**Kick-off: classroom robot for hire sets**

A firm that hires out class sets to schools wants a small two-legged robot with which pupils of 8 to 14 learn programming. It must walk on its two legs and also drive on wheels. Sets change schools every week or two, get rough handling, and come back to one clerk who checks and repairs them. We expect to make 200 robots a year.

- **Size:** standing, it fits a case pocket 170 mm wide, 100 mm deep and 140 mm high. Mass is 300 g at most.
- **Driving:** at least 0.3 m/s on desks and hard, level floors, following a black line 15 mm wide.
- **Lessons:** it senses obstacles ahead and a touch on either side, shows pictures, beeps and takes wireless commands. Pupils can add sensors of their own without tools.
- **Fixed by the lessons:** an Arduino Nano (43 x 18 mm, mini-USB plug grip up to 10.6 x 8.5 mm), an HC-SR04 ranger (board 45 x 20 mm, two 16 mm cans at 26 mm centres) and an 8 x 8 LED matrix, 32 mm square.
- **Power:** a 45-minute lesson on one charge, and full again within two hours from the USB-C leads in the case. Charging and programming happen with the robot closed. One switch stops everything.
- **Hard use:** a hand presses 50 N down on the head, or pushes a raised foot fore or aft with 50 N, and nothing breaks.
- **Storage:** parked vans reach 50 °C.
- **Repair:** motors and worn running surfaces are replaced with hand tools and no soldering.
- **Looks and price:** blue with white. This is a cheap product, and cost matters in every choice.

We are a small filament-printing shop. There is no money for moulds, and one person assembles everything at a bench with hand tools.

The designer's answer:

**Walking and rolling with the same feet**

The robot has to walk and drive, weigh under 300 g and cost little, so I count motors first. Hips and ankles on both legs plus two driven wheels would need six servos. Two ankles and two turning soles need four. With micro servos that stall at 0.8 A (positional) and 0.7 A (continuous), six draw 4.6 A and four draw 3.0 A. I take four.

Each foot has one ankle axis running fore and aft, and a driven disc under it. With the discs flat, the robot leans over one sole and turns on it, which swings the other foot forward. With the feet swung out 90° the discs stand upright as wheels. The ankles need 60° inward and 90° outward, 150° of a servo's 180°.

The driving speed sets the disc. At 660°/s, 0.3 m/s needs a radius of 26 mm. The wheel axis sits 15 mm from the ankle, so a 26 mm wheel would hold the ankle only 11 mm up, and the foot's inner wall, 11 mm from the ankle, would scrape. I use 33 mm over the tyre. That gives 0.38 m/s and lifts the wall 7 mm. With ankles 50 mm apart the two discs leave 14 mm between them, and the robot is 146 mm wide.

Upright, the robot's weight, taken at the 300 g allowed, acts 25 mm from either ankle: 0.3 kg x 9.81 x 25 mm = 0.074 N m. The ankle servo is rated at 0.09 and stalls at 0.18 N m. To tip the body over, the other foot rolls onto its sole's outer edge, 42 mm from its ankle; under half the weight that is 0.062 N m. In driving, 0.07 N m at 33 mm gives 2.1 N per wheel against a total weight of 2.94 N, which is ample on level floors.

I estimate the body's centre of mass at 60 mm above the ankles. A lean of 34° moves it from 25 mm inboard to 13 mm outboard of the ankle (60 sin 34° − 25 cos 34°). The hanging foot pulls the total back, but it should stay inside the sole ring, whose radius is 27 mm. That needs a trial on weighed parts.

**An ankle held at both ends**

A foot hung only on its servo's output would load the small plain bush as a cantilever. Instead each foot sits between two cheeks of a single leg piece. At the rear, the servo's single-arm horn lies in a pocket in the 7 mm cheek. At the front, a 3 x 8 mm steel pin runs in the foot's wall and in a blind bore in the 4.5 mm cheek. The bore is drilled through the horn's seat opposite, so the two lie in line.

A 50 N push on a raised foot lands on one cheek. The front one is weaker: 6 x 50 x 27 / (24.7 x 4.5²) = 16 MPa just under its root chamfer. The cheeks print upright, so this stress pulls across the layers. I print the legs solid.

**Soles, tyres and skids**

Each disc carries two bought O-rings: a 3 mm cord on the rim as tyre and a 2 mm cord in the face as sole. Both can be pulled out and replaced by hand. A double-arm horn drives the disc, and two small screws through its arms carry the weight. The foot runs 0.5 mm above the disc, so a rocking or hard-pressed disc meets the foot.

Two wheels side by side need something to stop pitching. A castor would be in the way when walking. I put a rail low on each foot's inner side; swung out, it points at the floor and rides 0.8 mm above it, from 29 mm ahead of the axle to 31 mm behind. With the whole robot's centre of mass about 60 mm above the floor, it leans on one end of the rails, and braking harder than about 9.81 x 27.5 / 60 = 4.5 m/s² tips it over their rounded front ends. From full speed that is a stop in 0.08 s, so the firmware, still to be written, must take 0.25 s, at 0.38 / 0.25 = 1.5 m/s².

The line sensors look out of the feet's inner sides, so they face the floor only when driving. They then sit 12.5 mm either side of the middle, astride the 15 mm line.

**Filling the body**

Two lithium cells at 7.4 V feed a 5 V, 3 A step-down converter. One cell would have to be stepped up, and 15 W of stalled servos would draw over 4 A from it, against about 2 A at 7.4 V before losses. The pack holds 500 mAh, or 3.7 Wh, which allows a mean of 4.9 W over 45 minutes.

The battery stands on edge on the torso's floor, because lying flat it would take twice the depth. Radio and converter stand in slots behind it. A screwed plate shuts these in and carries a circuit board with the Nano on top. The Nano's socket faces a 12 x 9 mm opening in the head's back; the USB-C charger's socket stands in the torso's back wall. The latching switch bears only 0.1 A, so it drives a transistor that cuts motors and controller together. A programming lead would still feed the controller, so in its off position the switch grounds the Nano's reset pin by a third wire.

The ranger's cans look out as eyes, and the matrix shines through a thinned belly panel. Two capacitive touch boards lie inside the head's side walls. Every lead has a keyed plug on the board, and a strip of ten pins is left free for pupils. The head snaps on and comes off when the torso is squeezed, so they reach it without tools. With a closed edge the head would have to stay off while their sensors are plugged in, so its back edge has a notch for the leads, 8 mm wide and 3.5 mm clear above the torso's 5 mm lip. At the side they could hang into a wheel.

Nine wires leave each foot. They are tied to a post in the foot and to a bridge in the torso, with the slack for the ankle's travel in a loop inside the torso, away from the joint.

**Printing 200 a year**

Without moulds, the shell is filament printed. PLA softens too near the 50 °C of a parked van, so everything printed is PETG. Each piece has a flat face for the bed: the torso its floor, the head its roof, the panels their fronts. Most pockets open upward, and most overhangs run at 45° or as short bridges. Bearings and horn seats are drilled or reamed, because printed holes are not true enough. The circuit board is two-layer FR4.

**Assembly and repair**

Servos go into the feet and the feet between the cheeks. Horn, pin, line sensor and wheel follow. The torso is screwed to the legs, the leads are drawn up and tied, and the modules drop in from above. Plate, board and controller close the stack. The head's three leads are plugged in last and fold away as it goes on.

Worn rings change in place. A servo takes longer: head, board and plate come off and cable ties are cut before its lead comes free. I accept that in return for leads that cannot be pulled out.

**Check against the brief**

Two changes named below, lighter printed parts and the ankle clutches, are not in the model that follows yet. Both hold up its release, as do the battery's limit until it is confirmed, and the cost and output until they are added up.

- **Pocket 170 x 100 x 140 mm:** met. Standing, it is 146 mm wide, 83.4 mm deep from the eyes to the button at its furthest out, and 120.2 mm high.
- **300 g:** missed on paper. Bought parts, circuit board and leads make about 150 g. The printed parts, if solid, add 152 cm³ x 1.27 g/cm³ = 193 g, which makes 343 g. A sparse filling lightens the thick discs and feet, but the thin walls of head and torso print solid. Discs, feet, head and torso must be thinned or hollowed until the whole robot, with its ankle clutches, weighs 300 g at most, and then pass the 50 N tests.
- **Walking:** the ankles' torque suffices on paper; balance on one sole is to be tested.
- **0.3 m/s:** 0.38 m/s at the servo's listed speed; to be tested under load.
- **15 mm line:** sensor spacing suits it; reading from about 7.6 mm up is to be tested.
- **Lesson functions, fixed modules:** all are fitted; touch through the head's 2.3 mm wall is to be tested.
- **Pupils' own sensors:** met. The free pins are reached without tools, and with the head on its notch passes ten leads of 1.4 mm in two rows of five, 7 x 2.8 mm.
- **45 minutes:** to be tested.
- **Two-hour charge:** 0.5 Ah / 0.4 A = 1.25 h plus the taper; to be tested.
- **Closed charging and programming:** charging is met, with the USB-C socket's mouth 0.3 mm inside the back's face. For programming, the 12 x 9 mm opening leaves a 10.6 x 8.5 mm plug grip 0.7 mm a side in width but only 0.25 mm in height. The printed and soldered heights under the Nano can use that up, so it is to be tried on the first robot, and the opening made higher if the plug rubs.
- **One switch:** met. It cuts the battery from motors and controller, and holds the controller in reset if a programming lead still feeds it. Radio, ranger and touch boards stay live on that lead, but nothing acts on them. Programming needs the robot switched on.
- **50 N on a raised foot:** 16 MPa in the cheek; to be tested, because it crosses the layers and because a forward push can pull on the servo's output before the foot meets the cheek.
- **50 N on the head:** with both soles flat, the floor's reaction can pass under the ankles; to be tested. Missed when leaning on one foot: 0.18 N m holds 50 N at a lever of only 3.6 mm, so the ankle is driven back and its gears are at risk. Missed in driving too: 25 N on each wheel, 14 mm outboard of its ankle, makes 0.35 N m. Each ankle needs a clutch between horn and cheek that slips above 0.09 and below 0.18 N m, so that the leg folds before a gear breaks, and that catches again at one angle only, because the servo cannot sense the slip. The rear cheek may grow, and the folded leg has to be tested.
- **50 °C:** met for the shell, as PETG softens at about 80 °C; the battery's limit is to be confirmed with its supplier. If it is under 50 °C, another pack must go in, because an overheated pouch can burn.
- **Repair without soldering:** met for servos and rings, though a servo is slow work; worn rails mean a new foot.
- **Blue and white:** met.
- **Cost and 200 a year:** not costed, and the output is not shown; part prices, printing hours and one person's assembly time have to be added up before release.

The weakest points are the ankle gears under a hand, and the rails' 0.8 mm clearance, which rules out carpet and door sills.

design.py (build123d, millimetres) builds the pieces and their assembly, and ends with product, the parts list, where each made piece names the folder of its shop programs. Its other words: bodies: what moves as one, the first standing still; joins: how the copies of a body hold; joints: a tree, each at 0 in the pose drawn; holds_by: the pair that keeps a setting, or hand, or load; stops: copies that meet at the end of a range; cables: drawn only; order: each copy with the way it comes from, and how far; show: about six seconds of the product at work; in_place: wound, tied or threaded where it sits; yearly: how many are made in a year; spec: the ratings, loads, sizes and flows of such a product; drives: what moves each axis; balances: it walks, flies, swims or balances. Part 1 of 3:

FILE: design.py
"""A printed educational biped whose feet swing out to become wheels.

Left and right are the robot's own; it faces -y. Torso sizes count from the middle of the torso's underside,
foot sizes from the ankle axis of the left foot (+x outward), wheel sizes from the floor under the wheel.
"""
import math
from collections import namedtuple

from build123d import *


LEAN = 34  # left ankle, outward from the walking stance
SWING = 22  # right ankle, outward
ROLL_IN, ROLL_OUT = 60, 90  # ankle travel: in until the skid nears the leg, out until the sole stands upright as a wheel
PUSH_LEAN, PUSH_ROLL = 24, 54  # in walking, one foot rolls in on its rim until the body leans over the other
ANKLE_X = 25  # each ankle from the middle
LEG_DROP = 31.5  # ankle axis under the torso
WHEEL_X = 15  # wheel axis outboard of the ankle
PLAY, RUN = 0.2, 0.3  # printed seats and printed running fits, a side
HAND = 50  # newtons
LEAD_IN = 0.4  # chamfer at the mouths of seats, pockets and screw holes

# Shell; its back, with the button and the openings for USB and charging
WIDTH, DEPTH, HEIGHT = 68, 74, 71.5
CORNER, CORNER_R = 5, 2  # upright chamfers and their blends
WALL = 1.6
SEAM = 38.5  # the head's lower edge
HIP_X, HIP_Z = 5.5, 7.5  # chamfer along the torso's lower sides
HEM = 1  # chamfer along its lower front and back
CROWN_SIDE, CROWN_FRONT = 4.5, 3  # chamfers round the roof
BAND, BAND_LOW, BAND_HIGH = 2.5, 40.5, 60.5  # the head's band: how proud, from, to
BAND_FOOT, BAND_FLARE = 1.5, 1  # what is left of it at the seam; its bevel beside the face
LIP = 5  # the torso reaches so far into the head
BEAD, BEAD_Z, BEAD_CATCH = 0.8, 40.8, 10  # snap beads on the lip; squeezing the torso frees the head
BEAD_LONG, BEAD_PITCH = 4, 12  # two on each side, short enough for their flat ledges to print
STOP_X = 20  # ribs at the back of the head that land on the lip
GATE_X, GATE_W, GATE_H = 13, 8, 3.5  # notch in the head's back edge for the pupils' own leads; its height over the lip
VENT_W, VENT_H, VENT_PITCH, VENT_Z = 4, 5, 8, 33
RIB, WEB = 1.2, 3.6  # ribs and seats inside; webs that take a push on the eyes
BARB, BARB_CATCH = 0.8, 10  # catches over the buzzer and under the ranger; slope of the latter's ledges
MATRIX_RIB = 19  # the rib behind the matrix ends short of the front leg screws' heads
FRONT, INSIDE_Y = -DEPTH / 2, DEPTH / 2 - WALL

# Face
PANEL_W, PANEL_T = 50, 2.4
PANEL_LOW, PANEL_SEAM, PANEL_HIGH = 2, 36.5, 66.5
PANEL_LAND, DOVETAIL = 0.6, 1.4  # the panels' edges run in dovetail grooves
POST_BACK = FRONT + PANEL_T + PLAY + RIB  # back of the posts that hold those grooves
EYE_PITCH, EYE_Z, EYE_HOLE, EYE_PROUD = 26, 53, 16.4, 5
WINDOW_T = 0.8  # skin that the matrix shines through

# Legs
LEG_PLATE = 2.5
HAUNCH, HAUNCH_X, SWEEP = 6.5, 10.5, 28.8  # between the cheeks the plate thickens inward, over a wire's width clear of the feet's sweep
LEG_ROOT_IN, LEG_ROOT_OUT, LEG_TIP_R = 2, 27, 7
LEG_FRONT, LEG_BACK = -23, 29  # outer faces of the cheeks
FORK_FRONT, FORK_BACK = -18.5, 22  # inner faces of the cheeks
CHEEK_ROOT = 2  # chamfer where the cheeks' inner faces meet the plate
BOSS_D, BOSS_H = 10.5, 0.5  # it backs the pivot's blind bore
PIVOT_D, PIVOT_L, PIVOT_IN, PIVOT_BORE = 3, 8, 2.8, 3.1  # ISO 2338 pin opposite the servo's output; its depth in the cheek; its drilled bores
DRILL_POINT = 118
HORN_TILT = 18  # the horn lies along the rear cheek
PRY_L, PRY_W, PRY_DEEP = 6, 2.6, 0.8  # notch under the horn's tip, to lever it out
LEG_SCREWS = [(s * 12.5, y) for s in (1, -1) for y in ((LEG_FRONT + FORK_FRONT) / 2, (FORK_BACK + LEG_BACK) / 2)]
HATCH_W, HATCH_L, HATCH_R, HATCH_Y, HATCH_EASE = 11, 10, 3.5, -10.7, 0.6  # opening for the feet's leads

# Feet
FOOT_IN, FOOT_OUT, FOOT_LOW, FOOT_TOP = -11, 24, -11, 19.5
FOOT_SHOULDER, FOOT_RIDGE = 3, 9.5  # the slope runs from this height outside to this x on top
FOOT_WALL = 2
FOOT_FRONT, FOOT_BACK = FORK_FRONT + RUN, FORK_BACK - RUN
WINDOW_BACK = -4.5  # rear edge of the line sensor's window
SKID_TIP, SKID_TOP, SKID_FRONT, SKID_BACK, SKID_R = -17.2, -7, -29, 31, 1.5  # in driving it rides 0.8 over the floor
NOTCH_W, NOTCH_H, NOTCH_DEEP = 6.5, 6, 3
PIVOT_BOSS_D, PIVOT_LAND = 6, 3.2  # the pin's bearing in the front wall
WELL_W, WELL_FLOOR, LEAD_GROOVE = 4.6, 0.8, 0.5  # the ankle servo's lead slides in along the groove and turns upward in the well
YOKE_L, YOKE_D, YOKE_KNEE = 7, 4.8, 0.4  # bridge over the ankle servo, with the boss for its upper ear
YOKE_GAP = 0.7  # the servo rides up so far while its lead passes under it
FOOT_GAP = 0.5  # the foot catches the wheel if it rocks

# Wheels
WHEEL_D, SOLE_Z, RIM_Z, WHEEL_TOP = 62.5, 0.4, 0.7, 5.7
TYRE_BORE, TYRE_CORD, TYRE_SEAT = 58, 3, 60  # O-ring 58 x 3, stretched 4 % onto the rim
RING_BORE, RING_CORD, RING_SEAT = 50, 2, 52  # O-ring 50 x 2, stretched 4 % into the sole
RING_MOUTH, RING_FLANK = 1.5, 24  # dovetail groove: its lips close 0.6 beyond the sole ring's middle
BED_IN = 0.1  # the rings flatten on their seats
TYRE_Z = (RIM_Z + WHEEL_TOP) / 2
ANKLE_Z = WHEEL_TOP + FOOT_GAP - FOOT_LOW

# Micro servo, 9 g class, with its origin under the ears, output along +z and lead at +x
SERVO_L, SERVO_W, SERVO_AXIS = 22.8, 12.2, 6.1
SERVO_UP, SERVO_DOWN = 6.8, 17.7  # case above and below the ears' underside
EARS_L, EAR_T, EAR_PITCH, EAR_HOLE = 32.3, 2.5, 27.8, 2
COLLAR_D, COLLAR_H, GEAR_D, GEAR_X = 11.6, 4, 5.6, 6.6
CASE_SCREW_D, CASE_SCREW_IN = 2.2, 1.7  # heads of the four screws in the case's floor, and how far from its sides
SPLINE_D, SPLINE_ROOT, SPLINE_H, SPLINE_TEETH = 4.8, 4.3, 3, 21
SERVO_LEAD = 4 - SERVO_DOWN
SERVO_MID = SERVO_AXIS - SERVO_L / 2
EAR_NEAR, EAR_FAR = SERVO_MID + EAR_PITCH / 2, SERVO_MID - EAR_PITCH / 2
COLLAR_TOP = SERVO_UP + COLLAR_H
HUB_D, HUB_LOW, HUB_TOP = 7.2, COLLAR_TOP + 0.5, COLLAR_TOP + SPLINE_H + 1.2  # the horns
ARM_T, ARM_ROOT, ARM_TIP, ARM_REACH = 1.5, 5.6, 3.8, 16
ARM_HOLE, ARM_HOLE_X, ARM_HOLE_PITCH = 1, 6, 2
HUB_BORE = 7.1  # reamed seat of a horn's hub
HORN_SINK = 0.5  # counterbore for the horn's screw
ANKLE_SERVO_Y = FOOT_BACK - COLLAR_TOP
WHEEL_SERVO_Z = WHEEL_TOP + 2 * PLAY + COLLAR_TOP - ANKLE_Z

# Screws: diameter, length, head diameter, head height
SHORT_SCREW, EAR_SCREW, LEG_SCREW = (2, 6, 3.8, 1.66), (2, 8, 3.8, 1.66), (2.2, 9.5, 4.2, 1.83)
HORN_SCREW = (2, 4, 4, 1.6)  # ISO 7045
ARM_SCREW, ARM_SCREW_SUNK = (1.4, 4, 2.6, 0.6), 0.1  # countersunk in the wheel's top, under the foot
PILOT, PASS = 0.8, 1.15  # pilot and clearance holes, in screw diameters

# Line sensor and its holder, in the foot's front bay
HOLDER_W, HOLDER_D = 8.7, 7.6
RAIL_W, RAIL_DEEP, RAIL_SEAT = 4.4, 3, -4.6  # it slides in on a rail, which a screw from below draws down; that screw's seat
NOSE_W, NOSE_X, NOSE_TOP = 3, 1.5, 2  # the rail's nose lies behind the pivot pin and keeps it in
RAIL_SCREW_X = FOOT_IN + HOLDER_D / 2
HOLDER_Y = FOOT_FRONT + FOOT_WALL + PLAY + HOLDER_W / 2
OPTIC_L, OPTIC_W, OPTIC_H, OPTIC_Z = 10.2, 5.8, 7, 12.5  # TCRT5000
SENSOR_W, SENSOR_T, SENSOR_LOW, SENSOR_SCREW_Z, SENSOR_STOP = 8, 1.2, 2.3, 4.8, 1.2

# Board plate and shield
PCB, PITCH, PIN, PIN_HOLE = 1.6, 2.54, 0.64, 1  # 2.54 mm headers with square pins
PLATE_Z, PLATE_T, STAND_H, STAND_D = 27.6, 2, 3, 5.5
PILLAR_D = 4.8
PLATE_WINDOW_W, PLATE_WINDOW_L = 36, 15  # room for the slack of the feet's leads
PILLARS = [(s * 29.7, y) for s in (1, -1) for y in (-19.6, 28.5)]
CHASE_X, CHASE_FRONT, CHASE_BACK = 26.5, -16.3, 25.2  # notches in which the leads rise
SHIELD_W, SHIELD_FRONT, SHIELD_BACK, SHIELD_R, SHIELD_HOLE = 52, -23, 34, 2, 2.2
SHIELD_HOLES = [(s * 22.5, y) for s in (1, -1) for y in (-19.5, 30.5)]
SHIELD_Z = PLATE_Z + PLATE_T + STAND_H
SHIELD_TOP = SHIELD_Z + PCB
BAR_H, PIN_OUT, PIN_TAIL, PLUG_H, SOCKET_H = 2.5, 6, 3, 14, 8.5
GRIP = 0.02  # the spring contacts of plugs and sockets grip their pins
CONTACT = PIN - GRIP
SHROUD_WALL, SHROUD_H, SHROUD_PLAY, PLUG_KEY = 0.8, 8.5, 0.1, 0.7  # a servo's header is keyed by the two bevels of its JR plug
Series = namedtuple("Series", "pitch width height end offset wall floor plug pin hole")
XH = Series(2.5, 5.75, 7, 4.9, -0.5, 0.8, 2, 7.8, 0.64, 1)  # JST XH, for power
PH = Series(2, 4.5, 6, 3.9, -0.55, 0.6, 1.5, 6.5, 0.5, 0.75)  # JST PH, for signals
ROW_X, EDGE_X, INNER_X = 19, 21, 13.5
WHEEL_ROW, ANKLE_ROW, LINE_ROW, TOUCH_ROW = -14, -9.2, -3.6, 4.6
# Connectors on the shield: ways, x, y, turn (0: the pins run along x)
SERVO_HEADERS = {
    "left wheel": (3, ROW_X, WHEEL_ROW, 0), "left ankle": (3, ROW_X, ANKLE_ROW, 0),
    "right wheel": (3, -ROW_X, WHEEL_ROW, 180), "right ankle": (3, -ROW_X, ANKLE_ROW, 180),
}
HEADERS = {
    "left line": (3, ROW_X, LINE_ROW, 0), "right line": (3, -ROW_X, LINE_ROW, 180),
    "left touch": (3, INNER_X, TOUCH_ROW, 90), "right touch": (3, -INNER_X, TOUCH_ROW, 90),
    "buzzer": (2, -15, -20, 180), "switch": (4, EDGE_X - PH.pitch / 2, 23.8, 180),
    "ranger": (4, -INNER_X, 14.8, 90), "radio": (4, -EDGE_X, 5.5, 90), "matrix": (5, EDGE_X, 6.3, 90),
}
POWER_HEADERS = {"battery": (2, EDGE_X, 17.1, 90), "charger": (3, -INNER_X, 26.5, 90), "converter": (4, -EDGE_X, 18.5, 90)}
SPARE_HEADER = (10, 5.8, -20.7, 0)  # free pins and I2C, for the pupil's own sensors

# Bought modules, in the torso's frame
NANO_W, NANO_L, NANO_PINS, NANO_ROWS, NANO_Y = 18, 43.2, 15, 15.24, 12  # Arduino Nano
NANO_Z = SHIELD_TOP + SOCKET_H + BAR_H
USB_W, USB_H, USB_L, USB_OUT = 7.7, 3.9, 9.2, 1.5  # mini-B socket
PORT_W, PORT_H, PORT_CORNER = 12, 9, 0.5  # clears a mini-B plug's largest grip, 10.6 x 8.5
RANGER_W, RANGER_H, CAN_D, CAN_H, MESH_D = 45, 20, 16, 12, 12.8  # HC-SR04
CUP_DEEP, MESH_T, MESH_PITCH, MESH_BAR = 4, 0.3, 1.2, 0.35
# The ranger is bought without its angled pin strip, whose plug would find no room; a keyed header is soldered in its place
RANGER_Y, RANGER_PINS_Z, CRYSTAL_Z = FRONT - EYE_PROUD + CAN_H, 8.3, -7.5
MATRIX, MATRIX_T, MATRIX_GAP, DOT_PITCH, DOT_D = 32, 7, 3, 4, 3
MATRIX_Z, MATRIX_PINS_X = (PANEL_LOW + PANEL_SEAM) / 2, 13.5
MATRIX_BACK = FRONT + WINDOW_T + MATRIX_T + MATRIX_GAP + PCB
TOUCH_W, TOUCH_H, TOUCH_T = 11, 15, 1.2
TOUCH_X, TOUCH_Z = WIDTH / 2, SEAM + LIP + PLAY
BATTERY_L, BATTERY_T, BATTERY_H, BATTERY_Y, SWELL = 43, 12.5, 25, 3.75, 0.6
PAD_L, PAD_W, PAD_T = 30, 10, 1.5  # foam under the plate, squeezed by a third, holds the battery down
SEAT_H, POCKET_H, SLOT_H = 11, 8, 2.5  # tops of the buzzer's seat and the battery's pocket; depth of the boards' slots
RADIO_L, RADIO_H, RADIO_X, RADIO_Y = 37, 16, 7.5, 13
CONVERTER_L, CONVERTER_H, CONVERTER_X, CONVERTER_Y, CONVERTER_PADS = 30, 18, -0.5, 31.5, 11
CHARGER_W, CHARGER_L, CHARGER_Z, CHARGER_HOLE_IN = 18, 20, 5.6, 2.5  # it lies on the floor, parts downward
CHARGER_Y = INSIDE_Y - PLAY - CHARGER_L / 2
CHARGER_HOLES = [(s * (CHARGER_W / 2 - CHARGER_HOLE_IN), CHARGER_HOLE_IN - CHARGER_L / 2) for s in (1, -1)]
INLET_W, INLET_H, INLET_L, INLET_OUT = 8.94, 3.26, 7.35, 1.5  # USB-C socket; its mouth lies 0.3 under the back's face, so any plug seats
MODULE_TOP, SLOT_BITE = PLATE_Z - PLAY, 1.2  # boards stand on edge in slots, shut in by the plate
BUZZER_D, BUZZER_H, BUZZER_PINS, BUZZER_AT, SOUND_D = 12, 8.5, 6.5, (-23.8, -26, 6), 4
TONGUE_AT, TONGUE_ARC, TONGUE_GAP, TONGUE_ROOT = 55, 32, 8, 2.4  # the catch over the buzzer: three angles; its root above the floor
TONGUE_T = 1
FINGER_X, FINGER_W, FINGER_T = 17.7, 4, 2  # the two catches under the ranger
SWITCH_W, SWITCH_H, SWITCH_ROWS, SWITCH_PITCH = 7, 7.2, 5, 2  # 7 x 7 latching switch
STEM_W, STEM_OUT, STEM_TRAVEL, STEM_LATCH = 3, 12, 2.5, 1.5
SWITCH_AT = (20.5, 21.2, MODULE_TOP - SWITCH_W / 2)
COVER_D, COVER_H, FLANGE_D, FLANGE_T = 4.8, 7.4, 6.4, 1.4  # the button is captive behind the wall
COVER_FLOAT = INSIDE_Y - (SWITCH_AT[1] + STEM_OUT - STEM_LATCH + FLANGE_T)

# Leads
WIRE, POWER_WIRE, BEND = 1, 1.3, 3.15  # 26 and 22 AWG; bend radius in diameters
LANE = 1.1 * WIRE
RISER_X = 29.5
TIE_X, TIE_W, TIE_T, TIE_HEAD = 20, 2.5, 1, 4.4  # cable ties take the pull of every lead that moves
DECK_L, DECK_LOW, DECK_TOP = 11, 4.6, 6.4  # the bridges to which they are tied, on the torso's floor and under the head's roof
DECKS = [Pos(s * TIE_X, HATCH_Y, 0) for s in (1, -1)]
HEAD_DECK = Plane((0, 10, HEIGHT), (0, 1, 0), (0, 0, -1)).location
BUNDLE, BUNDLE_X, BUNDLE_Z = 3 * LANE, 4.3, 14.6  # a foot's nine wires are tied to a post in its bay
POST_T = 2

CUT = Mode.SUBTRACT
UPRIGHT = (Align.CENTER, Align.CENTER, Align.MIN)
HANGING = (Align.CENTER, Align.CENTER, Align.MAX)


def block(xs, ys, zs, mode=Mode.ADD):
    """A box between two values on each axis."""
    spans = (xs, ys, zs)
    with Locations(tuple(sum(s) / 2 for s in spans)):
        Box(*(abs(s[1] - s[0]) for s in spans), mode=mode)


def about(middle, size):
    return middle - size / 2, middle + size / 2


def facing(y):
    """The x-z plane at y; it extrudes toward the front."""
    return Plane.XZ.offset(-y)


def radial(at, angle):
    """The upright plane that runs out from a point at this angle."""
    c, s = math.cos(math.radians(angle)), math.sin(math.radians(angle))
    return Plane(at, (c, s, 0), (s, -c, 0))


def row(ways, pitch=PITCH):
    return GridLocations(pitch, 0, ways, 1)


def outline(grow, z):
    """The shell's plan, grown outward."""
    with BuildSketch(Plane.XY.offset(z)) as plan:
        Rectangle(WIDTH + 2 * grow, DEPTH + 2 * grow)
        chamfer(plan.vertices(), CORNER + grow * (2 - math.sqrt(2)))
        fillet(plan.vertices(), CORNER_R + grow)
    return plan.sketch


def gable(plane, half, start, end, across, along):
    """A long prism between two heights, chamfered on both sides at the first."""
    knee = start + math.copysign(along, end - start)
    side = [(half - across, start), (half, knee), (half, end)]
    with BuildPart() as prism:
        with BuildSketch(plane):
            Polygon(*side, *[(-u, v) for u, v in reversed(side)], align=None)
        extrude(amount=DEPTH, both=True)
    return prism.part


def panel_section(grow, z):
    """The section of both face panels; grown, that of their grooves."""
    half = PANEL_W / 2 + grow
    mouth = [(half + BAND_FLARE, FRONT - BAND)] if grow else []
    side = [*mouth, (half, FRONT), (half, FRONT + PANEL_LAND - grow / 2),
            (half + DOVETAIL, FRONT + PANEL_LAND + DOVETAIL - grow / 2), (half + DOVETAIL, FRONT + PANEL_T + grow)]
    with BuildSketch(Plane.XY.offset(z)) as section:
        Polygon(*side, *[(-x, y) for x, y in reversed(side)], align=None)
    return section.sketch


def beads(grow):
    """The four snap beads on the lip, with a ramp above and a nearly flat ledge below; grown, their grooves in the head."""
    root, tip, ledge = WIDTH / 2 - PLAY, WIDTH / 2 + BEAD + grow, BEAD_Z - grow / 2
    crest = BEAD_Z + LEAD_IN + grow
    section = [(root, ledge - (tip - root) * math.tan(math.radians(BEAD_CATCH))), (tip, ledge), (tip, crest), (root, crest + 2 * (tip - root))]
    with BuildPart() as catches:
        with BuildSketch(facing(BEAD_PITCH / 2), facing(-BEAD_PITCH / 2)):
            Polygon(*section, align=None)
            mirror(about=Plane.YZ)
        extrude(amount=BEAD_LONG / 2 + 2 * grow, both=True)
    return catches.part


def mouth(xs, ys, z):
    """The lead-in of a pocket that opens upward at z."""
    with BuildSketch(Plane.XY.offset(z), mode=Mode.PRIVATE) as rim:
        with Locations((sum(xs) / 2, sum(ys) / 2)):
            Rectangle(xs[1] - xs[0] + 2 * LEAD_IN, ys[1] - ys[0] + 2 * LEAD_IN)
    extrude(rim.sketch, LEAD_IN + 0.05, dir=(0, 0, -1), taper=45, mode=CUT)


def pilot(screw, depth=None):
    """The hole in which a tapping screw cuts its thread."""
    CounterSinkHole(screw[0] * PILOT / 2, screw[0] * PILOT / 2 + LEAD_IN * 0.75, depth, counter_sink_angle=90)


def hatch(low, high):
    """The opening for the feet's leads, eased at both mouths."""
    with BuildSketch(Plane.XY.offset(low), mode=Mode.PRIVATE) as bore:
        with Locations((0, HATCH_Y)):
            RectangleRounded(HATCH_W, HATCH_L, HATCH_R)
    extrude(bore.sketch, high - low, mode=CUT)
    for z, inward in ((low, 1), (high, -1)):
        with BuildSketch(Plane.XY.offset(z), mode=Mode.PRIVATE) as rim:
            with Locations((0, HATCH_Y)):
                RectangleRounded(HATCH_W + 2 * HATCH_EASE, HATCH_L + 2 * HATCH_EASE, HATCH_R + HATCH_EASE)
        extrude(rim.sketch, HATCH_EASE + 0.05, dir=(0, 0, inward), taper=45, mode=CUT)


def tie_deck(place):
    """A bridge on a floor or roof: the wires cross it along x, and their tie passes under it."""
    with Locations(place):
        block(about(0, TIE_W + 2 * (LEAD_IN + WALL)), about(0, DECK_L), (WALL, DECK_TOP))
        block(about(0, TIE_W + 2 * LEAD_IN), about(0, DECK_L), (WALL, DECK_LOW), CUT)


def pivot_bore(plane, depth, blind=False):
    """The pivot pin's bore, drilled into the plane's face, with its lead-in."""
    r = PIVOT_BORE / 2
    with Locations(plane):
        Cylinder(r, depth, align=HANGING, mode=CUT)
        Cone(r, r + RUN, RUN, align=HANGING, mode=CUT)
    if blind:
        with Locations(plane.offset(-depth)):
            Cone(0, r, r / math.tan(math.radians(DRILL_POINT / 2)), align=HANGING, mode=CUT)


def horn_plan(arms, hub, grow, plane):
    """A horn's hub and tapered arms; the first arm points along x."""
    tip = ARM_REACH - ARM_TIP / 2
    with BuildSketch(plane) as plan:
        Circle(hub / 2)
        for s in (1, -1)[:arms]:
            corners = [(0, -ARM_ROOT / 2 - grow), (tip, -ARM_TIP / 2 - grow), (tip, ARM_TIP / 2 + grow), (0, ARM_ROOT / 2 + grow)]
            Polygon(*[(s * u, s * v) for u, v in corners], align=None)
            with Locations((s * tip, 0)):
                Circle(ARM_TIP / 2 + grow)
    return plan.sketch


def spline(z):
    """21-tooth servo spline."""
    with BuildSketch(Plane.XY.offset(z)) as teeth:
        turns = [(k * math.pi / SPLINE_TEETH, (SPLINE_ROOT if k % 2 else SPLINE_D) / 2) for k in range(2 * SPLINE_TEETH)]
        Polygon(*[(r * math.cos(a), r * math.sin(a)) for a, r in turns], align=None)
    return teeth.sketch


def board_slots(x, y, length, height):
    """Seats for a board that stands on edge with its front face at y."""
    for s in (1, -1):
        end = x + s * (length / 2 + PLAY)
        block((end - s * (SLOT_BITE + PLAY), end + s * RIB), (y - PLAY - RIB, y + PCB + PLAY + RIB), (WALL, MODULE_TOP - height + SLOT_H))
    slot = about(x, length + 2 * PLAY), (y - PLAY, y + PCB + PLAY)
    block(*slot, (MODULE_TOP - height, PLATE_Z), CUT)
    mouth(*slot, MODULE_TOP - height + SLOT_H)


# ---------------------------------------------------------------- printed pieces


def make_torso():
    rim = SEAM + LIP
    with BuildPart() as skin:
        extrude(outline(0, 0), rim)
        chamfer(skin.faces().sort_by(Axis.Z)[-1].edges(), LEAD_IN)  # leads the head on
        add(gable(Plane.XZ, WIDTH / 2 + HIP_X, 0, rim + 1, 2 * HIP_X, 2 * HIP_Z), mode=Mode.INTERSECT)
        add(gable(Plane.YZ, DEPTH / 2 + HEM, 0, rim + 1, 2 * HEM, 2 * HEM), mode=Mode.INTERSECT)
    with BuildPart() as room:
        extrude(outline(-WALL, WALL), rim)
        add(gable(Plane.XZ, WIDTH / 2 + HIP_X - WALL / 2, WALL, 2 * rim, 2 * HIP_X, 2 * HIP_Z), mode=Mode.INTERSECT)
    sx, sy, sz = SWITCH_AT
    seat_r, tongue_low = BUZZER_D / 2 + PLAY, TONGUE_ROOT - BUZZER_AT[2]
    seat_front, seat_low = sy - RIB - PLAY, sz - SWITCH_W / 2 - RIB
    switch_seat = about(sx, SWITCH_W + 2 * PLAY), about(sy + SWITCH_H / 2, SWITCH_H + 2 * PLAY)
    with BuildPart() as torso:
        add(skin.part)
        add(room.part, mode=CUT)
        # Posts and sill for the belly panel, pillars for the board plate
        block(about(0, WIDTH), (FRONT, POST_BACK), (WALL, SEAM))
        for x, y in PILLARS:
            with Locations((x, y, WALL)):
                Cylinder(PILLAR_D / 2, PLATE_Z - WALL, align=UPRIGHT)
            block((x, math.copysign(WIDTH / 2, x)), about(y, PILLAR_D), (WALL, PLATE_Z))
        # Round seat of the buzzer
        with Locations((*BUZZER_AT[:2], WALL)):
            Cylinder(seat_r + RIB, SEAT_H - WALL, align=UPRIGHT)
        block((-WIDTH / 2, BUZZER_AT[0]), (POST_BACK, BUZZER_AT[1] + seat_r), (WALL, SEAT_H))
        add(skin.part, mode=Mode.INTERSECT)
        with Locations(BUZZER_AT):
            Cylinder(seat_r, BUZZER_H, align=UPRIGHT, mode=CUT)
            Cylinder(SOUND_D / 2, BUZZER_AT[2], align=HANGING, mode=CUT)
        with Locations((*BUZZER_AT[:2], SEAT_H)):
            Cone(seat_r - LEAD_IN, seat_r + LEAD_IN, 2 * LEAD_IN, align=HANGING, mode=CUT)
        # A tongue, slit free of the seat, hooks over the buzzer
        with BuildSketch(radial(BUZZER_AT, TONGUE_AT - TONGUE_ARC / 2 - TONGUE_GAP)):
            Polygon((seat_r - 1, tongue_low), (seat_r + 2 * RIB, tongue_low), (seat_r + 2 * RIB, BUZZER_H), (seat_r - 1, BUZZER_H), align=None)
        revolve(axis=Axis(BUZZER_AT, (0, 0, 1)), revolution_arc=TONGUE_ARC + 2 * TONGUE_GAP, mode=CUT)
        with BuildSketch(radial(BUZZER_AT, TONGUE_AT - TONGUE_ARC / 2)):
            barb_r, barb_top = seat_r - BARB, BUZZER_H + PLAY + BARB
            Polygon((seat_r, tongue_low), (seat_r + TONGUE_T, tongue_low), (seat_r + TONGUE_T, barb_top + 2 * BARB), (seat_r, barb_top + 2 * BARB),
                    (barb_r, barb_top), (barb_r, barb_top - RUN), (seat_r, BUZZER_H + PLAY), align=None)
        revolve(axis=Axis(BUZZER_AT, (0, 0, 1)), revolution_arc=TONGUE_ARC)
        # Front opening with its grooves
        extrude(panel_section(PLAY, PANEL_LOW), rim, mode=CUT)
        block(about(0, PANEL_W - 1), (FRONT, POST_BACK), (PANEL_LOW, rim), CUT)
        block(about(0, WIDTH), (FRONT, POST_BACK + 2 * PLAY), (SEAM, rim), CUT)
        # Rib behind the matrix, battery pocket, bridges for the cable ties, slots for radio and converter
        block(about(0, MATRIX_RIB), (MATRIX_BACK + PLAY, MATRIX_BACK + PLAY + 2 * RIB), (WALL, POCKET_H))
        with BuildSketch(Plane.XY.offset(WALL)):
            with Locations((0, BATTERY_Y)):
                Rectangle(BATTERY_L + 2 * (SWELL + RIB), BATTERY_T + 2 * (SWELL + RIB))
                Rectangle(BATTERY_L + 2 * SWELL, BATTERY_T + 2 * SWELL, mode=CUT)
        extrude(amount=POCKET_H - WALL)
        mouth(about(0, BATTERY_L + 2 * SWELL), about(BATTERY_Y, BATTERY_T + 2 * SWELL), POCKET_H)
        for deck in DECKS:
            tie_deck(deck)
            block(about(deck.position.X, TIE_W + 2 * LEAD_IN), (HATCH_Y + DECK_L / 2, BATTERY_Y), (WALL, POCKET_H), CUT)
        board_slots(RADIO_X, RADIO_Y, RADIO_L, RADIO_H)
        board_slots(CONVERTER_X, CONVERTER_Y, CONVERTER_L, CONVERTER_H)
        # The charger slides back on two ledges until its socket stands in the wall, and is screwed to two bosses
        for x, y in CHARGER_HOLES:
            block(about(x, 2 * RIB), (INSIDE_Y - WEB, INSIDE_Y), (WALL, CHARGER_Z))
            with Locations((x, CHARGER_Y + y, CHARGER_Z)):
                Cylinder(PILLAR_D / 2, CHARGER_Z - WALL, align=HANGING)
                pilot(SHORT_SCREW, SHORT_SCREW[1] - PCB + 0.6)
        with BuildSketch(facing(DEPTH / 2)):
            with Locations((0, CHARGER_Z - INLET_H / 2)):
                RectangleRounded(INLET_W + 2 * RUN, INLET_H + 2 * RUN, 1)
        extrude(amount=WALL, mode=CUT)
        # Corbel on the back wall, into which the button and then the switch drop
        with BuildSketch(Plane.YZ.offset(sx)):
            Polygon((INSIDE_Y, seat_low - (INSIDE_Y - seat_front)), (INSIDE_Y, PLATE_Z), (seat_front, PLATE_Z), (seat_front, seat_low), align=None)
        extrude(amount=SWITCH_W / 2 + PLAY + RIB, both=True)
        block(*switch_seat, (sz - SWITCH_W / 2, PLATE_Z), CUT)
        mouth(*switch_seat, PLATE_Z)
        block(about(sx, 2 * SWITCH_PITCH + 1.2), (seat_front, sy), (sz - SWITCH_W / 2, PLATE_Z), CUT)
        block(about(sx, FLANGE_D + 2 * RUN), (sy, INSIDE_Y), (sz, PLATE_Z), CUT)
        with BuildSketch(facing(INSIDE_Y)):
            with Locations((sx, sz)):
                Circle(FLANGE_D / 2 + RUN)
        extrude(amount=INSIDE_Y - sy - SWITCH_H, mode=CUT)
        with BuildSketch(facing(DEPTH / 2)):
            with Locations((sx, sz)):
                Circle(COVER_D / 2 + RUN)
        extrude(amount=WALL, mode=CUT)
        # Sound slots, snap beads, floor openings, screw holes
        with BuildSketch(Plane.YZ):
            with Locations((0, VENT_Z)), GridLocations(VENT_PITCH, 0, 2, 1):
                SlotOverall(VENT_H, VENT_W, rotation=90)
        extrude(amount=WIDTH, both=True, mode=CUT)
        add(beads(0))
        hatch(0, WALL)
        with BuildSketch():
            with Locations(*LEG_SCREWS):
                Circle(LEG_SCREW[0] * PASS / 2)
        extrude(amount=WALL, mode=CUT)
        with Locations(*[(x, y, PLATE_Z) for x, y in PILLARS]):
            pilot(SHORT_SCREW, SHORT_SCREW[1])
    return torso.part


def make_head():
    rim, roof, slot_top = SEAM + LIP, HEIGHT - WALL, PANEL_HIGH + 2 * PLAY
    behind, catch = RANGER_Y + PCB + PLAY, EYE_Z - RANGER_H / 2
    touch_rib, touch_half = TOUCH_X - TOUCH_T - PLAY - RIB, TOUCH_W / 2 + PLAY
    with BuildPart() as skin:
        extrude(outline(0, SEAM), HEIGHT - SEAM)
        add(gable(Plane.XZ, WIDTH / 2 + CROWN_SIDE, HEIGHT, 0, 2 * CROWN_SIDE, 2 * CROWN_SIDE), mode=Mode.INTERSECT)
        add(gable(Plane.YZ, DEPTH / 2 + CROWN_FRONT, HEIGHT, 0, 2 * CROWN_FRONT, 2 * CROWN_FRONT), mode=Mode.INTERSECT)
        loft([outline(BAND_FOOT, SEAM), outline(BAND, BAND_LOW), outline(BAND, BAND_HIGH), outline(0, BAND_HIGH + BAND)], ruled=True)
    with BuildPart() as room:
        loft([outline(PLAY, SEAM), outline(PLAY, BAND_HIGH), outline(-WALL, BAND_HIGH + WALL + PLAY), outline(-WALL, roof)], ruled=True)
        lap = WALL * (math.sqrt(2) - 1)
        add(gable(Plane.XZ, WIDTH / 2 + CROWN_SIDE - lap, roof, 0, 2 * CROWN_SIDE, 2 * CROWN_SIDE), mode=Mode.INTERSECT)
        add(gable(Plane.YZ, DEPTH / 2 + CROWN_FRONT - lap, roof, 0, 2 * CROWN_FRONT, 2 * CROWN_FRONT), mode=Mode.INTERSECT)
    with BuildPart() as ribs:
        block(about(0, WIDTH + BAND), (FRONT - BAND / 2, POST_BACK), (SEAM, HEIGHT))  # posts for the eye panel
        for s in (1, -1):
            wall = s * (WIDTH / 2 + BAND / 2)
            # Web behind the ranger's board, ribs beside a touch board, stop on the torso's lip
            block((s * (RANGER_W / 2 - 2), wall), (behind, behind + WEB), (rim + 2, HEIGHT))
            for t in (1, -1):
                edge = t * (TOUCH_W / 2 + PLAY)
                block((s * touch_rib, wall), (edge, edge + t * 2 * RIB), (rim, HEIGHT))
            block(about(s * STOP_X, RIB), (INSIDE_Y, DEPTH / 2 + BAND / 2), (rim, HEIGHT))
        add(skin.part, mode=Mode.INTERSECT)
    with BuildPart() as head:
        add(skin.part)
        add(room.part, mode=CUT)
        add(ribs.part)
        extrude(panel_section(PLAY, SEAM), slot_top - SEAM, mode=CUT)
        block(about(0, PANEL_W - 1), (FRONT, POST_BACK), (SEAM, slot_top), CUT)
        # Lead-ins: a touch board goes straight onto its tape from inside
        with BuildSketch(Plane.XY.offset(rim)):
            Polygon((touch_rib, -touch_half - LEAD_IN), (touch_rib + LEAD_IN, -touch_half),
                    (touch_rib + LEAD_IN, touch_half), (touch_rib, touch_half + LEAD_IN), align=None)
            mirror(about=Plane.YZ)
        extrude(amount=TOUCH_H + 2 * PLAY, mode=CUT)
        add(beads(PLAY), mode=CUT)
        tie_deck(HEAD_DECK)
        # Two fingers from the roof hook under the ranger, so that the eyes stay in when the head is off
        nose, tip = behind - PLAY - BARB, catch - 4 * BARB
        crest = catch - (behind - nose) * math.tan(math.radians(BARB_CATCH))
        for s in (1, -1):
            with BuildSketch(Plane.YZ.offset(s * FINGER_X)):
                Polygon((behind, roof), (behind, catch), (nose, crest), (nose, crest - LEAD_IN), (behind + PLAY, tip),
                        (behind + FINGER_T, tip), (behind + FINGER_T, roof), align=None)
            extrude(amount=FINGER_W / 2, both=True)
        with BuildSketch(facing(DEPTH / 2 + BAND)) as port:
            with Locations((0, NANO_Z + PCB + USB_H / 2)):
                Rectangle(PORT_W, PORT_H)
            chamfer(port.vertices(), PORT_CORNER)
        extrude(amount=BAND, mode=CUT)
        block(about(GATE_X, GATE_W), (DEPTH / 2, DEPTH / 2 + 2 * BAND), (SEAM - 1, rim + GATE_H), CUT)
    return head.part


def make_eye_panel():
    with BuildPart() as panel:
        extrude(panel_section(0, PANEL_SEAM), PANEL_HIGH - PANEL_SEAM)
        chamfer(panel.faces().sort_by(Axis.Y)[0].edges().filter_by(Axis.X), 0.3)
        with BuildSketch(facing(RANGER_Y)):  # collars that the ranger's board bears on
            with Locations((0, EYE_Z)), row(2, EYE_PITCH):
                Circle(EYE_HOLE / 2 + RIB)
        extrude(amount=RANGER_Y - FRONT - PANEL_T)
        with BuildSketch(facing(RANGER_Y)):
            with Locations((0, EYE_Z)), row(2, EYE_PITCH):
                Circle(EYE_HOLE / 2)
        extrude(amount=RANGER_Y - FRONT, mode=CUT)
        chamfer(panel.edges().filter_by(GeomType.CIRCLE).group_by(Axis.Y)[-1].group_by(SortBy.RADIUS)[0], 0.3)
    return panel.part


def make_belly_panel():
    pocket = MATRIX + 2 * PLAY
    with BuildPart() as panel:
        extrude(panel_section(0, PANEL_LOW), PANEL_SEAM - PANEL_LOW)
        chamfer(panel.faces().sort_by(Axis.Y)[0].edges().filter_by(Axis.X), 0.3)
        block(about(0, pocket + 2 * RIB), (FRONT + PANEL_T, FRONT + MATRIX_T - 1), (PANEL_LOW, PANEL_SEAM))  # frame round the matrix
        block(about(0, pocket), (FRONT + WINDOW_T, FRONT + MATRIX_T), about(MATRIX_Z, pocket), CUT)
        chamfer(panel.faces().sort_by(Axis.Y)[-1].inner_wires()[0].edges(), 0.3)
    return panel.part


def tangent(x, z, turn):
    """Where a line from (x, z) touches the cheek's round tip."""
    dx, dz = x - ANKLE_X, z + LEG_DROP
    angle = math.atan2(dz, dx) + turn * math.acos(LEG_TIP_R / math.hypot(dx, dz))
    return ANKLE_X + LEG_TIP_R * math.cos(angle), -LEG_DROP + LEG_TIP_R * math.sin(angle)


def horn_plane(side):
    """The ankle horn's frame in the torso: its arm points up the cheek."""
    tilt = math.radians(HORN_TILT)
    return Plane((side * ANKLE_X, ANKLE_SERVO_Y, -LEG_DROP), (-side * math.sin(tilt), 0, math.cos(tilt)), (0, 1, 0))


def make_legs():
    inner, outer = tangent(LEG_ROOT_IN, -LEG_PLATE, 1), tangent(LEG_ROOT_OUT, 0, -1)
    toe, knee = -LEG_DROP - LEG_TIP_R, (ANKLE_X - LEG_TIP_R, math.sqrt(SWEEP**2 - LEG_TIP_R**2) - LEG_DROP)
    with BuildPart() as fork:  # the room between the cheeks
        with BuildSketch(facing(FORK_BACK)):
            side = [(HAUNCH_X, -HAUNCH), knee, (LEG_ROOT_OUT, -LEG_PLATE), (WIDTH, -LEG_PLATE), (WIDTH, toe - 1)]
            Polygon(*[(-x, z) for x, z in side], *reversed(side), align=None)
        extrude(amount=FORK_BACK - FORK_FRONT)
        chamfer(fork.edges().filter_by(Plane.XZ).filter_by(lambda e: e.center().Z > -2 * HAUNCH), CHEEK_ROOT)
    with BuildPart() as legs:
        with BuildSketch(facing(LEG_BACK)):
            with BuildLine():
                Polyline(inner, (LEG_ROOT_IN, -LEG_PLATE), (0, -LEG_PLATE), (0, 0), (LEG_ROOT_OUT, 0), outer)
                ThreePointArc(outer, (ANKLE_X, toe), inner)
            make_face()
            mirror(about=Plane.YZ)
        extrude(amount=LEG_BACK - LEG_FRONT)
        add(fork.part, mode=CUT)
        block(about(0, HAUNCH_X), (HATCH_Y, LEG_BACK), (-HAUNCH, 0))  # behind the hatch it runs across
        with BuildSketch(Plane.YZ):  # lead-in between the cheeks
            Polygon((FORK_FRONT - 2 * LEAD_IN, toe), (FORK_BACK + 2 * LEAD_IN, toe), (FORK_BACK, toe + 4 * LEAD_IN), (FORK_FRONT, toe + 4 * LEAD_IN), align=None)
        extrude(amount=WIDTH, both=True, mode=CUT)
        with BuildSketch(facing(LEG_FRONT)):
            with Locations((0, -LEG_DROP)), row(2, 2 * ANKLE_X):
                Circle(BOSS_D / 2)
        extrude(amount=BOSS_H, taper=45)
        for s in (1, -1):
            x = s * ANKLE_X
            # Front cheek: a blind bore, closed all round, drilled in line through the rear one
            pivot_bore(Plane((x, FORK_FRONT, -LEG_DROP), (1, 0, 0), (0, 1, 0)), PIVOT_IN + PLAY, blind=True)
            # Rear cheek: the spline slides in by the slot, and the horn's hub locks it there
            block(about(x, SPLINE_D + 2 * PLAY), (FORK_BACK, FOOT_BACK + SPLINE_H + PLAY), (-LEG_DROP, -2 * LEG_DROP), CUT)
            extrude(horn_plan(1, HUB_BORE, PLAY, horn_plane(s).offset(HUB_TOP - ARM_T)), LEG_BACK - FORK_BACK, mode=CUT)
            with Locations(horn_plane(s).offset(HUB_TOP - ARM_T - PRY_DEEP)), Locations((ARM_REACH, 0)):
                Box(PRY_L, PRY_W, LEG_BACK - FORK_BACK, align=UPRIGHT, mode=CUT)
            with Locations(horn_plane(s).offset(COLLAR_TOP)):
                Cylinder(HUB_BORE / 2, LEG_BACK - FOOT_BACK, align=UPRIGHT, mode=CUT)
            with Locations(Plane((x, LEG_BACK, -LEG_DROP), z_dir=(0, 1, 0))):
                Cone(HUB_D / 2 - LEAD_IN, HUB_D / 2 + LEAD_IN, 2 * LEAD_IN, align=HANGING, mode=CUT)
        hatch(-HAUNCH, 0)
        with Locations(*LEG_SCREWS):
            pilot(LEG_SCREW, LEG_SCREW[1])
    return legs.part


def make_left_foot():
    half, above = SERVO_W / 2 + PLAY, FOOT_TOP + 1
    bay, ear_seat = FOOT_FRONT + FOOT_WALL, WHEEL_SERVO_Z - EAR_T
    servo_end, sensor_back = ANKLE_SERVO_Y - SERVO_DOWN - PLAY, FOOT_IN + HOLDER_D + SENSOR_T + PLAY
    floor, ceiling, well_low = -SERVO_AXIS - PLAY, SERVO_L - SERVO_AXIS + YOKE_GAP, FOOT_LOW + WELL_FLOOR
    with BuildPart() as foot:
        with BuildSketch(facing(FOOT_BACK)):
            Polygon((FOOT_IN, FOOT_LOW), (FOOT_OUT, FOOT_LOW), (FOOT_OUT, FOOT_SHOULDER), (FOOT_RIDGE, FOOT_TOP), (FOOT_IN, FOOT_TOP), align=None)
        extrude(amount=FOOT_BACK - FOOT_FRONT)
        # Skid: it points at the floor in driving and keeps the robot from pitching
        with BuildSketch(Plane.XY.offset(FOOT_LOW)) as skid:
            with Locations(((SKID_TIP + FOOT_IN) / 2, (SKID_FRONT + SKID_BACK) / 2)):
                Rectangle(FOOT_IN - SKID_TIP, SKID_BACK - SKID_FRONT)
            fillet(skid.vertices().group_by(Axis.X)[0], SKID_R)
        extrude(amount=SKID_TOP - FOOT_LOW)
        chamfer(foot.edges().filter_by(Axis.Y).filter_by(lambda e: abs(e.center().X - SKID_TIP) + abs(e.center().Z - SKID_TOP) < 0.1), 1)
        # Wheel servo: it drops in output down and its ears land on two seats
        block((WHEEL_X - half, FOOT_OUT), (bay, FOOT_BACK), (FOOT_SHOULDER, above), CUT)
        block(about(WHEEL_X, 2 * half), (bay, FOOT_BACK), (ear_seat, above), CUT)
        block(about(WHEEL_X, 2 * half), about(-SERVO_MID, SERVO_L + 2 * PLAY), (WHEEL_SERVO_Z - SERVO_UP - PLAY, above), CUT)
        mouth(about(WHEEL_X, 2 * half - 2 * LEAD_IN), about(-SERVO_MID, SERVO_L + 2 * PLAY), ear_seat)
        with Locations((WHEEL_X, 0, ear_seat)):
            Hole(COLLAR_D / 2 + PLAY)
            with Locations((0, GEAR_X)):
                Hole(GEAR_D / 2 + PLAY)
            with Locations((0, -EAR_NEAR), (0, -EAR_FAR)):
                pilot(EAR_SCREW, EAR_SCREW[1] - EAR_T + 1)
        # Ankle servo: it slides in from behind, under the yoke, until both ears meet their seats
        block(about(0, 2 * half), (servo_end, FOOT_BACK), (floor, above), CUT)
        block(about(0, 2 * half), (ANKLE_SERVO_Y, FOOT_BACK), (FOOT_LOW, above), CUT)
        block((FOOT_IN, 0), (ANKLE_SERVO_Y, FOOT_BACK), (SKID_TOP, above), CUT)
        block((0, WHEEL_X), (ANKLE_SERVO_Y, FOOT_BACK), (ear_seat, above), CUT)
        with BuildSketch(facing(ANKLE_SERVO_Y)):
            with Locations((0, -EAR_FAR)):
                Circle(YOKE_D / 2)
            with Locations((0, ceiling)):
                Rectangle(2 * half, 2 * (FOOT_TOP - ceiling))
                Trapezoid(2 * half + 2 * (YOKE_D - YOKE_KNEE), YOKE_D, 45, align=(Align.CENTER, Align.MAX), mode=CUT)
        extrude(amount=YOKE_L)
        with Locations(*[Plane((0, ANKLE_SERVO_Y, -ear), z_dir=(0, 1, 0)) for ear in (EAR_NEAR, EAR_FAR)]):
            pilot(EAR_SCREW, EAR_SCREW[1] - EAR_T + 0.6)
        # Front bay with the line sensor's window; groove and well for the ankle servo's lead, shut toward the wheel
        block((FOOT_IN, WHEEL_X), (bay, servo_end), (0, above), CUT)
        block((FOOT_IN, 0), (servo_end, WINDOW_BACK), (0, above), CUT)
        block(about(0, WELL_W), (servo_end, ANKLE_SERVO_Y), (floor - LEAD_GROOVE, 0), CUT)
        block((-WELL_W / 2, half), (HOLDER_Y - NOSE_W / 2 - PLAY, ANKLE_SERVO_Y + SERVO_LEAD + 1.5 * WIRE), (well_low, 0), CUT)
        block((sensor_back, sensor_back + FOOT_WALL), (bay, bay + SENSOR_STOP), (0, FOOT_TOP))  # takes a push on the sensor
        # Channel for the holder's rail, and its screw from below
        with BuildSketch(Plane.XY.offset(-RAIL_DEEP)):
            side = [(FOOT_IN, RAIL_W / 2 + PLAY + LEAD_IN), (FOOT_IN + LEAD_IN, RAIL_W / 2 + PLAY),
                    (FOOT_IN + HOLDER_D + PLAY, RAIL_W / 2 + PLAY), (-WELL_W / 2, NOSE_W / 2 + PLAY)]
            Polygon(*[(x, HOLDER_Y - y) for x, y in side], *[(x, HOLDER_Y + y) for x, y in reversed(side)], align=None)
        extrude(amount=RAIL_DEEP, mode=CUT)
        with Locations(Plane((RAIL_SCREW_X, HOLDER_Y, FOOT_LOW), z_dir=(0, 0, -1))):
            CounterBoreHole(SHORT_SCREW[0] * PASS / 2, SHORT_SCREW[2] / 2 + PLAY, RAIL_SEAT - FOOT_LOW, -FOOT_LOW)
        # Post for the leads, with a tunnel for their tie
        post = HATCH_Y - BUNDLE / 2
        block(about(BUNDLE_X, BUNDLE), (bay, post), (well_low, FOOT_TOP))
        block(about(BUNDLE_X, BUNDLE), (bay, post - POST_T), about(BUNDLE_Z, TIE_W + 2 * LEAD_IN), CUT)
        # Front wall: notch, and the pivot pin's bearing
        block(about(WHEEL_X, NOTCH_W), (FOOT_FRONT, FOOT_FRONT + NOTCH_DEEP), (FOOT_LOW, FOOT_LOW + NOTCH_H), CUT)
        with Locations(facing(FOOT_FRONT)):
            Cylinder(PIVOT_BOSS_D / 2, PIVOT_LAND, align=HANGING)
        pivot_bore(facing(FOOT_FRONT), PIVOT_L - PIVOT_IN)
    return foot.part


def make_right_foot():
    with BuildPart() as foot:
        mirror(make_left_foot(), about=Plane.YZ)
    return foot.part


def make_wheel():
    rim, root = WHEEL_D / 2, TYRE_SEAT / 2 + 2 * BED_IN
    flat, ring, sunk = TYRE_CORD / 5, (RING_SEAT + RING_CORD) / 2, RING_CORD
    lip, knee = RING_MOUTH / 2, sunk - LEAD_IN
    bed = lip + (knee - SOLE_Z) * math.tan(math.radians(RING_FLANK))
    arm_seat = ANKLE_Z + WHEEL_SERVO_Z - HUB_TOP + ARM_T
    with BuildPart() as wheel:
        with BuildSketch(Plane.XZ):
            # A dovetail groove for the sole ring, a V groove for the tyre
            Polygon((HUB_BORE / 2, SOLE_Z), (ring - lip, SOLE_Z), (ring - bed, knee), (ring - bed, sunk), (ring + bed, sunk), (ring + bed, knee),
                    (ring + lip, SOLE_Z), (rim - (RIM_Z - SOLE_Z), SOLE_Z), (rim, RIM_Z),
                    (rim, TYRE_Z - flat - (rim - root)), (root, TYRE_Z - flat), (root, TYRE_Z + flat), (rim, TYRE_Z + flat + (rim - root)),
                    (rim, WHEEL_TOP), (HUB_BORE / 2, WHEEL_TOP), align=None)
        revolve(axis=Axis.Z)
        extrude(horn_plan(2, HUB_BORE, PLAY, Plane.XY.offset(arm_seat)), -arm_seat, mode=CUT)
        chamfer(wheel.faces().filter_by(Axis.Z).sort_by(SortBy.AREA)[-2].inner_wires()[0].edges(), LEAD_IN)
        # Two screws from above draw the horn's arms against their seat, and carry the robot's weight
        with Locations((0, 0, WHEEL_TOP)), row(2, 2 * ARM_HOLE_X):
            CounterSinkHole(ARM_SCREW[0] * PASS / 2, ARM_SCREW[2] / 2 + ARM_SCREW_SUNK, counter_sink_angle=90)
    return wheel.part


def make_sensor_holder():
    back = FOOT_IN + HOLDER_D
    with BuildPart() as holder:
        block((FOOT_IN, back), about(0, HOLDER_W), (0, FOOT_TOP))
        chamfer(holder.edges().filter_by(Axis.X).group_by(Axis.Z)[0], 0.5)
        block((FOOT_IN, back), about(0, RAIL_W), (-RAIL_DEEP, 0))
        block((back, NOSE_X), about(0, NOSE_W), (-RAIL_DEEP, NOSE_TOP))
        chamfer(holder.edges().filter_by(Axis.Z).group_by(Axis.X)[-1], 2 * LEAD_IN)  # wedges the pin fully home
        block((FOOT_IN, back), about(0, OPTIC_W + 2 * PLAY), about(OPTIC_Z, OPTIC_L + 2 * PLAY), CUT)  # the shroud
        with Locations(Plane((back, 0, SENSOR_SCREW_Z), z_dir=(1, 0, 0))):
            pilot(SHORT_SCREW, SHORT_SCREW[1])
        with Locations(Plane((RAIL_SCREW_X, 0, -RAIL_DEEP), z_dir=(0, 0, -1))):
            pilot(SHORT_SCREW, RAIL_DEEP + RAIL_SEAT + SHORT_SCREW[1] + 0.6)
    return holder.part


def make_board_plate():
    with BuildPart() as plate:
        extrude(outline(-WALL - PLAY, 0), PLATE_T)
        block(about(0, WIDTH), (FRONT, MATRIX_BACK + PLAY), (0, PLATE_T), CUT)  # this edge backs the matrix
        with BuildSketch():
            for s in (1, -1):
                with Locations((s * (CHASE_X + 5), (CHASE_FRONT + CHASE_BACK) / 2)):
                    RectangleRounded(10, CHASE_BACK - CHASE_FRONT, 1.5)
                with Locations((s * (MATRIX / 2 + 10), SHIELD_FRONT - 2)):
                    Rectangle(20, 4)
            with Locations((0, HATCH_Y - 1)):
                RectangleRounded(PLATE_WINDOW_W, PLATE_WINDOW_L, 3)
            with Locations(*PILLARS):
                Circle(SHORT_SCREW[0] * PASS / 2)
        extrude(amount=PLATE_T, mode=CUT)
        with Locations(*[(x, y, PLATE_T) for x, y in SHIELD_HOLES]):
            Cylinder(STAND_D / 2, STAND_H, align=UPRIGHT)
        with Locations(*[(x, y, PLATE_T + STAND_H) for x, y in SHIELD_HOLES]):
            pilot(SHORT_SCREW)
    return plate.part


def make_switch_cover():
    with BuildPart() as cover:
        Cylinder(FLANGE_D / 2, FLANGE_T, align=UPRIGHT)
        Cylinder(COVER_D / 2, COVER_H, align=UPRIGHT)
        ends = cover.edges().filter_by(GeomType.CIRCLE).sort_by(Axis.Z)
        chamfer([ends[0], ends[-1]], LEAD_IN)
    return cover.part


def pin_places(ways, x, y, turn, pitch):
    """The pins of one connector on the shield, from pin 1 on."""
    way = math.cos(math.radians(turn)), math.sin(math.radians(turn))
    return [(x + way[0] * pitch * (k - (ways - 1) / 2), y + way[1] * pitch * (k - (ways - 1) / 2)) for k in range(ways)]

def make_shield():
    strips = [*SERVO_HEADERS.values(), SPARE_HEADER, *[(NANO_PINS, s * NANO_ROWS / 2, NANO_Y, 90) for s in (1, -1)]]
    kinds = ((strips, PITCH, PIN_HOLE), (HEADERS.values(), PH.pitch, PH.hole), (POWER_HEADERS.values(), XH.pitch, XH.hole))
    with BuildPart() as shield:
        with BuildSketch():
            with Locations((0, (SHIELD_FRONT + SHIELD_BACK) / 2)):
                RectangleRounded(SHIELD_W, SHIELD_BACK - SHIELD_FRONT, SHIELD_R)
            with Locations(*SHIELD_HOLES):
                Circle(SHIELD_HOLE / 2, mode=CUT)
            for headers, pitch, hole in kinds:
                with Locations(*[p for h in headers for p in pin_places(*h, pitch)]):
                    Circle(hole / 2, mode=CUT)
        extrude(amount=PCB)
    return shield.part


# ---------------------------------------------------------------- bought pieces


def make_servo_case():
    with BuildPart() as case:
        block(about(SERVO_MID, SERVO_L), about(0, SERVO_W), (-SERVO_DOWN, SERVO_UP))
        fillet(case.edges().filter_by(Axis.Z), 0.6)
        for z in (-2, SERVO_LEAD + 1):  # seams between lid, middle and floor
            with BuildSketch(Plane.XY.offset(z)):
                with Locations((SERVO_MID, 0)):
                    Rectangle(SERVO_L + 1, SERVO_W + 1)
                    RectangleRounded(SERVO_L - 0.5, SERVO_W - 0.5, 0.4, mode=CUT)
            extrude(amount=0.25, mode=CUT)
        with BuildSketch():
            with Locations((SERVO_MID, 0)):
                RectangleRounded(EARS_L, SERVO_W, 1)
                with row(2, EAR_PITCH):
                    Circle(EAR_HOLE / 2, mode=CUT)
        extrude(amount=EAR_T)
        with BuildSketch(Plane.XY.offset(SERVO_UP)):
            Circle(COLLAR_D / 2)
            with Locations((-GEAR_X, 0)):
                Circle(GEAR_D / 2)
        extrude(amount=COLLAR_H)
        with Locations((0, 0, COLLAR_TOP)):
            Hole(SPLINE_D / 2 + 0.05, COLLAR_H)  # the output's bush
        block(about(SERVO_AXIS, 3), about(0, 3.9), about(SERVO_LEAD, 1.7), CUT)  # where the lead comes out
        with BuildSketch(Plane.XY.offset(-SERVO_DOWN)):  # heads of the case's screws, flush in its floor
            with Locations((SERVO_MID, 0)), GridLocations(SERVO_L - 2 * CASE_SCREW_IN, SERVO_W - 2 * CASE_SCREW_IN, 2, 2):
                Circle(CASE_SCREW_D / 2 + 0.15)
                Circle(CASE_SCREW_D / 2, mode=CUT)
                Rectangle(1.3, 0.3)
                Rectangle(0.3, 1.3)
        extrude(amount=0.5, mode=CUT)
    return case.part


def make_servo_output():
    with BuildPart() as output:
        with Locations((0, 0, SERVO_UP)):
            Cylinder(SPLINE_D / 2, HUB_LOW - SERVO_UP, align=UPRIGHT)
        extrude(spline(HUB_LOW), COLLAR_TOP + SPLINE_H - HUB_LOW)
        with Locations((0, 0, COLLAR_TOP + SPLINE_H)):
            Hole(HORN_SCREW[0] / 2, HORN_SCREW[1] + 0.5)
    return output.part


def make_horn(arms):
    with BuildPart() as horn:
        extrude(horn_plan(arms, HUB_D, 0, Plane.XY.offset(HUB_TOP)), -ARM_T)
        with Locations((0, 0, HUB_LOW)):
            Cylinder(HUB_D / 2, HUB_TOP - HUB_LOW, align=UPRIGHT)
        extrude(spline(HUB_LOW), COLLAR_TOP + SPLINE_H - HUB_LOW, mode=CUT)
        with Locations((0, 0, HUB_TOP)):
            CounterBoreHole(HORN_SCREW[0] * PASS / 2, HORN_SCREW[2] / 2 + PLAY, HORN_SINK)
            with Locations(*[(s * x, 0) for s in (1, -1)[:arms] for x in range(ARM_HOLE_X, ARM_REACH - 1, ARM_HOLE_PITCH)]):
                Hole(ARM_HOLE / 2)
    return horn.part


def make_screw(d, length, head_d, head_h, pointed=True):
    """Pan head with a cross recess; the shank points to -z."""
    tip, lead_in = (0.2, 0.8 * d) if pointed else (0.38 * d, 0.12 * d)
    with BuildPart() as screw:
        with BuildSketch(Plane.XZ):
            Polygon((0, -length), (tip, -length), (d / 2, lead_in - length), (d / 2, 0), (head_d / 2, 0),
                    (head_d / 2, 0.55 * head_h), (0.33 * head_d, head_h), (0, head_h), align=None)
        revolve(axis=Axis.Z)
        with BuildSketch(Plane.XY.offset(head_h)):
            Rectangle(d, d / 4)
            Rectangle(d / 4, d)
        extrude(amount=-0.6 * head_h, mode=CUT)
    return screw.part


def make_arm_screw():
    """Countersunk and blunt; its origin is the middle of the head's top."""
    d, length, head_d, head_h = ARM_SCREW
    with BuildPart() as screw:
        with BuildSketch(Plane.XZ):
            Polygon((0, -length), (0.32 * d, -length), (d / 2, 0.2 * d - length), (d / 2, -head_h), (head_d / 2, 0), (0, 0), align=None)
        revolve(axis=Axis.Z)
        with BuildSketch():
            Rectangle(d, d / 4)
            Rectangle(d / 4, d)
        extrude(amount=-0.8 * head_h, mode=CUT)
    return screw.part


def make_pivot_pin():
    with BuildPart() as pin:
        Cylinder(PIVOT_D / 2, PIVOT_L, align=UPRIGHT)
        chamfer(pin.edges().filter_by(GeomType.CIRCLE), 0.3)
    return pin.part


def make_o_ring(bore, cord):
    with BuildPart() as ring:
        Torus((bore + cord) / 2, cord / 2)
    return ring.part


def pins_at(plane, ways, out=PIN_OUT):
    """A header's bar and pins, standing on the plane."""
    with Locations(plane):
        Box(ways * PITCH, PITCH, BAR_H, align=UPRIGHT)
        with row(ways):
            Box(PIN, PIN, BAR_H + out, align=UPRIGHT)


def make_header(ways):
    with BuildPart() as header:
        pins_at(Plane.XY, ways)
        with row(ways):
            Box(PIN, PIN, PIN_TAIL, align=HANGING)
    return header.part


def plug_section(ways, grow, z):
    """A crimp housing's section, with its two bevels."""
    with BuildSketch(Plane.XY.offset(z)) as section:
        Rectangle(ways * PITCH + 2 * grow, PITCH + 2 * grow)
        chamfer(section.vertices().group_by(Axis.Y)[0], PLUG_KEY + grow / 2)
    return section.sketch


def make_plug(ways):
    """Crimp housing of a servo lead or jumper; its mouth is at z = 0."""
    with BuildPart() as plug:
        extrude(plug_section(ways, 0, 0), PLUG_H)
        with row(ways):
            Box(CONTACT, CONTACT, PIN_OUT + 0.5, align=UPRIGHT, mode=CUT)
        with Locations((0, 0, PLUG_H)), row(ways):
            Box(1.5, 1.5, 3, align=HANGING, mode=CUT)
    return plug.part


def make_servo_header():
    grow = 2 * (SHROUD_PLAY + SHROUD_WALL)
    with BuildPart() as header:
        Box(3 * PITCH + grow, PITCH + grow, SHROUD_H, align=UPRIGHT)
        extrude(plug_section(3, SHROUD_PLAY, BAR_H), SHROUD_H, mode=CUT)
        chamfer(header.faces().sort_by(Axis.Z)[-1].inner_wires()[0].edges(), RUN)
        with Locations((0, 0, -PIN_TAIL)), row(3):
            Box(PIN, PIN, PIN_TAIL + BAR_H + PIN_OUT, align=UPRIGHT)
    return header.part


def jst_plug_body(kind, ways, mode):
    length, width = (ways - 1) * kind.pitch + kind.end - 2 * kind.wall, kind.width - 2 * kind.wall
    with Locations((0, kind.offset, kind.floor)):
        Box(length, width, kind.plug, align=UPRIGHT, mode=mode)
        with Locations((0, (kind.width - kind.wall) / 2, 1)), row(2, length - 2):  # key ribs
            Box(1, kind.wall, kind.plug - 1, align=UPRIGHT, mode=mode)
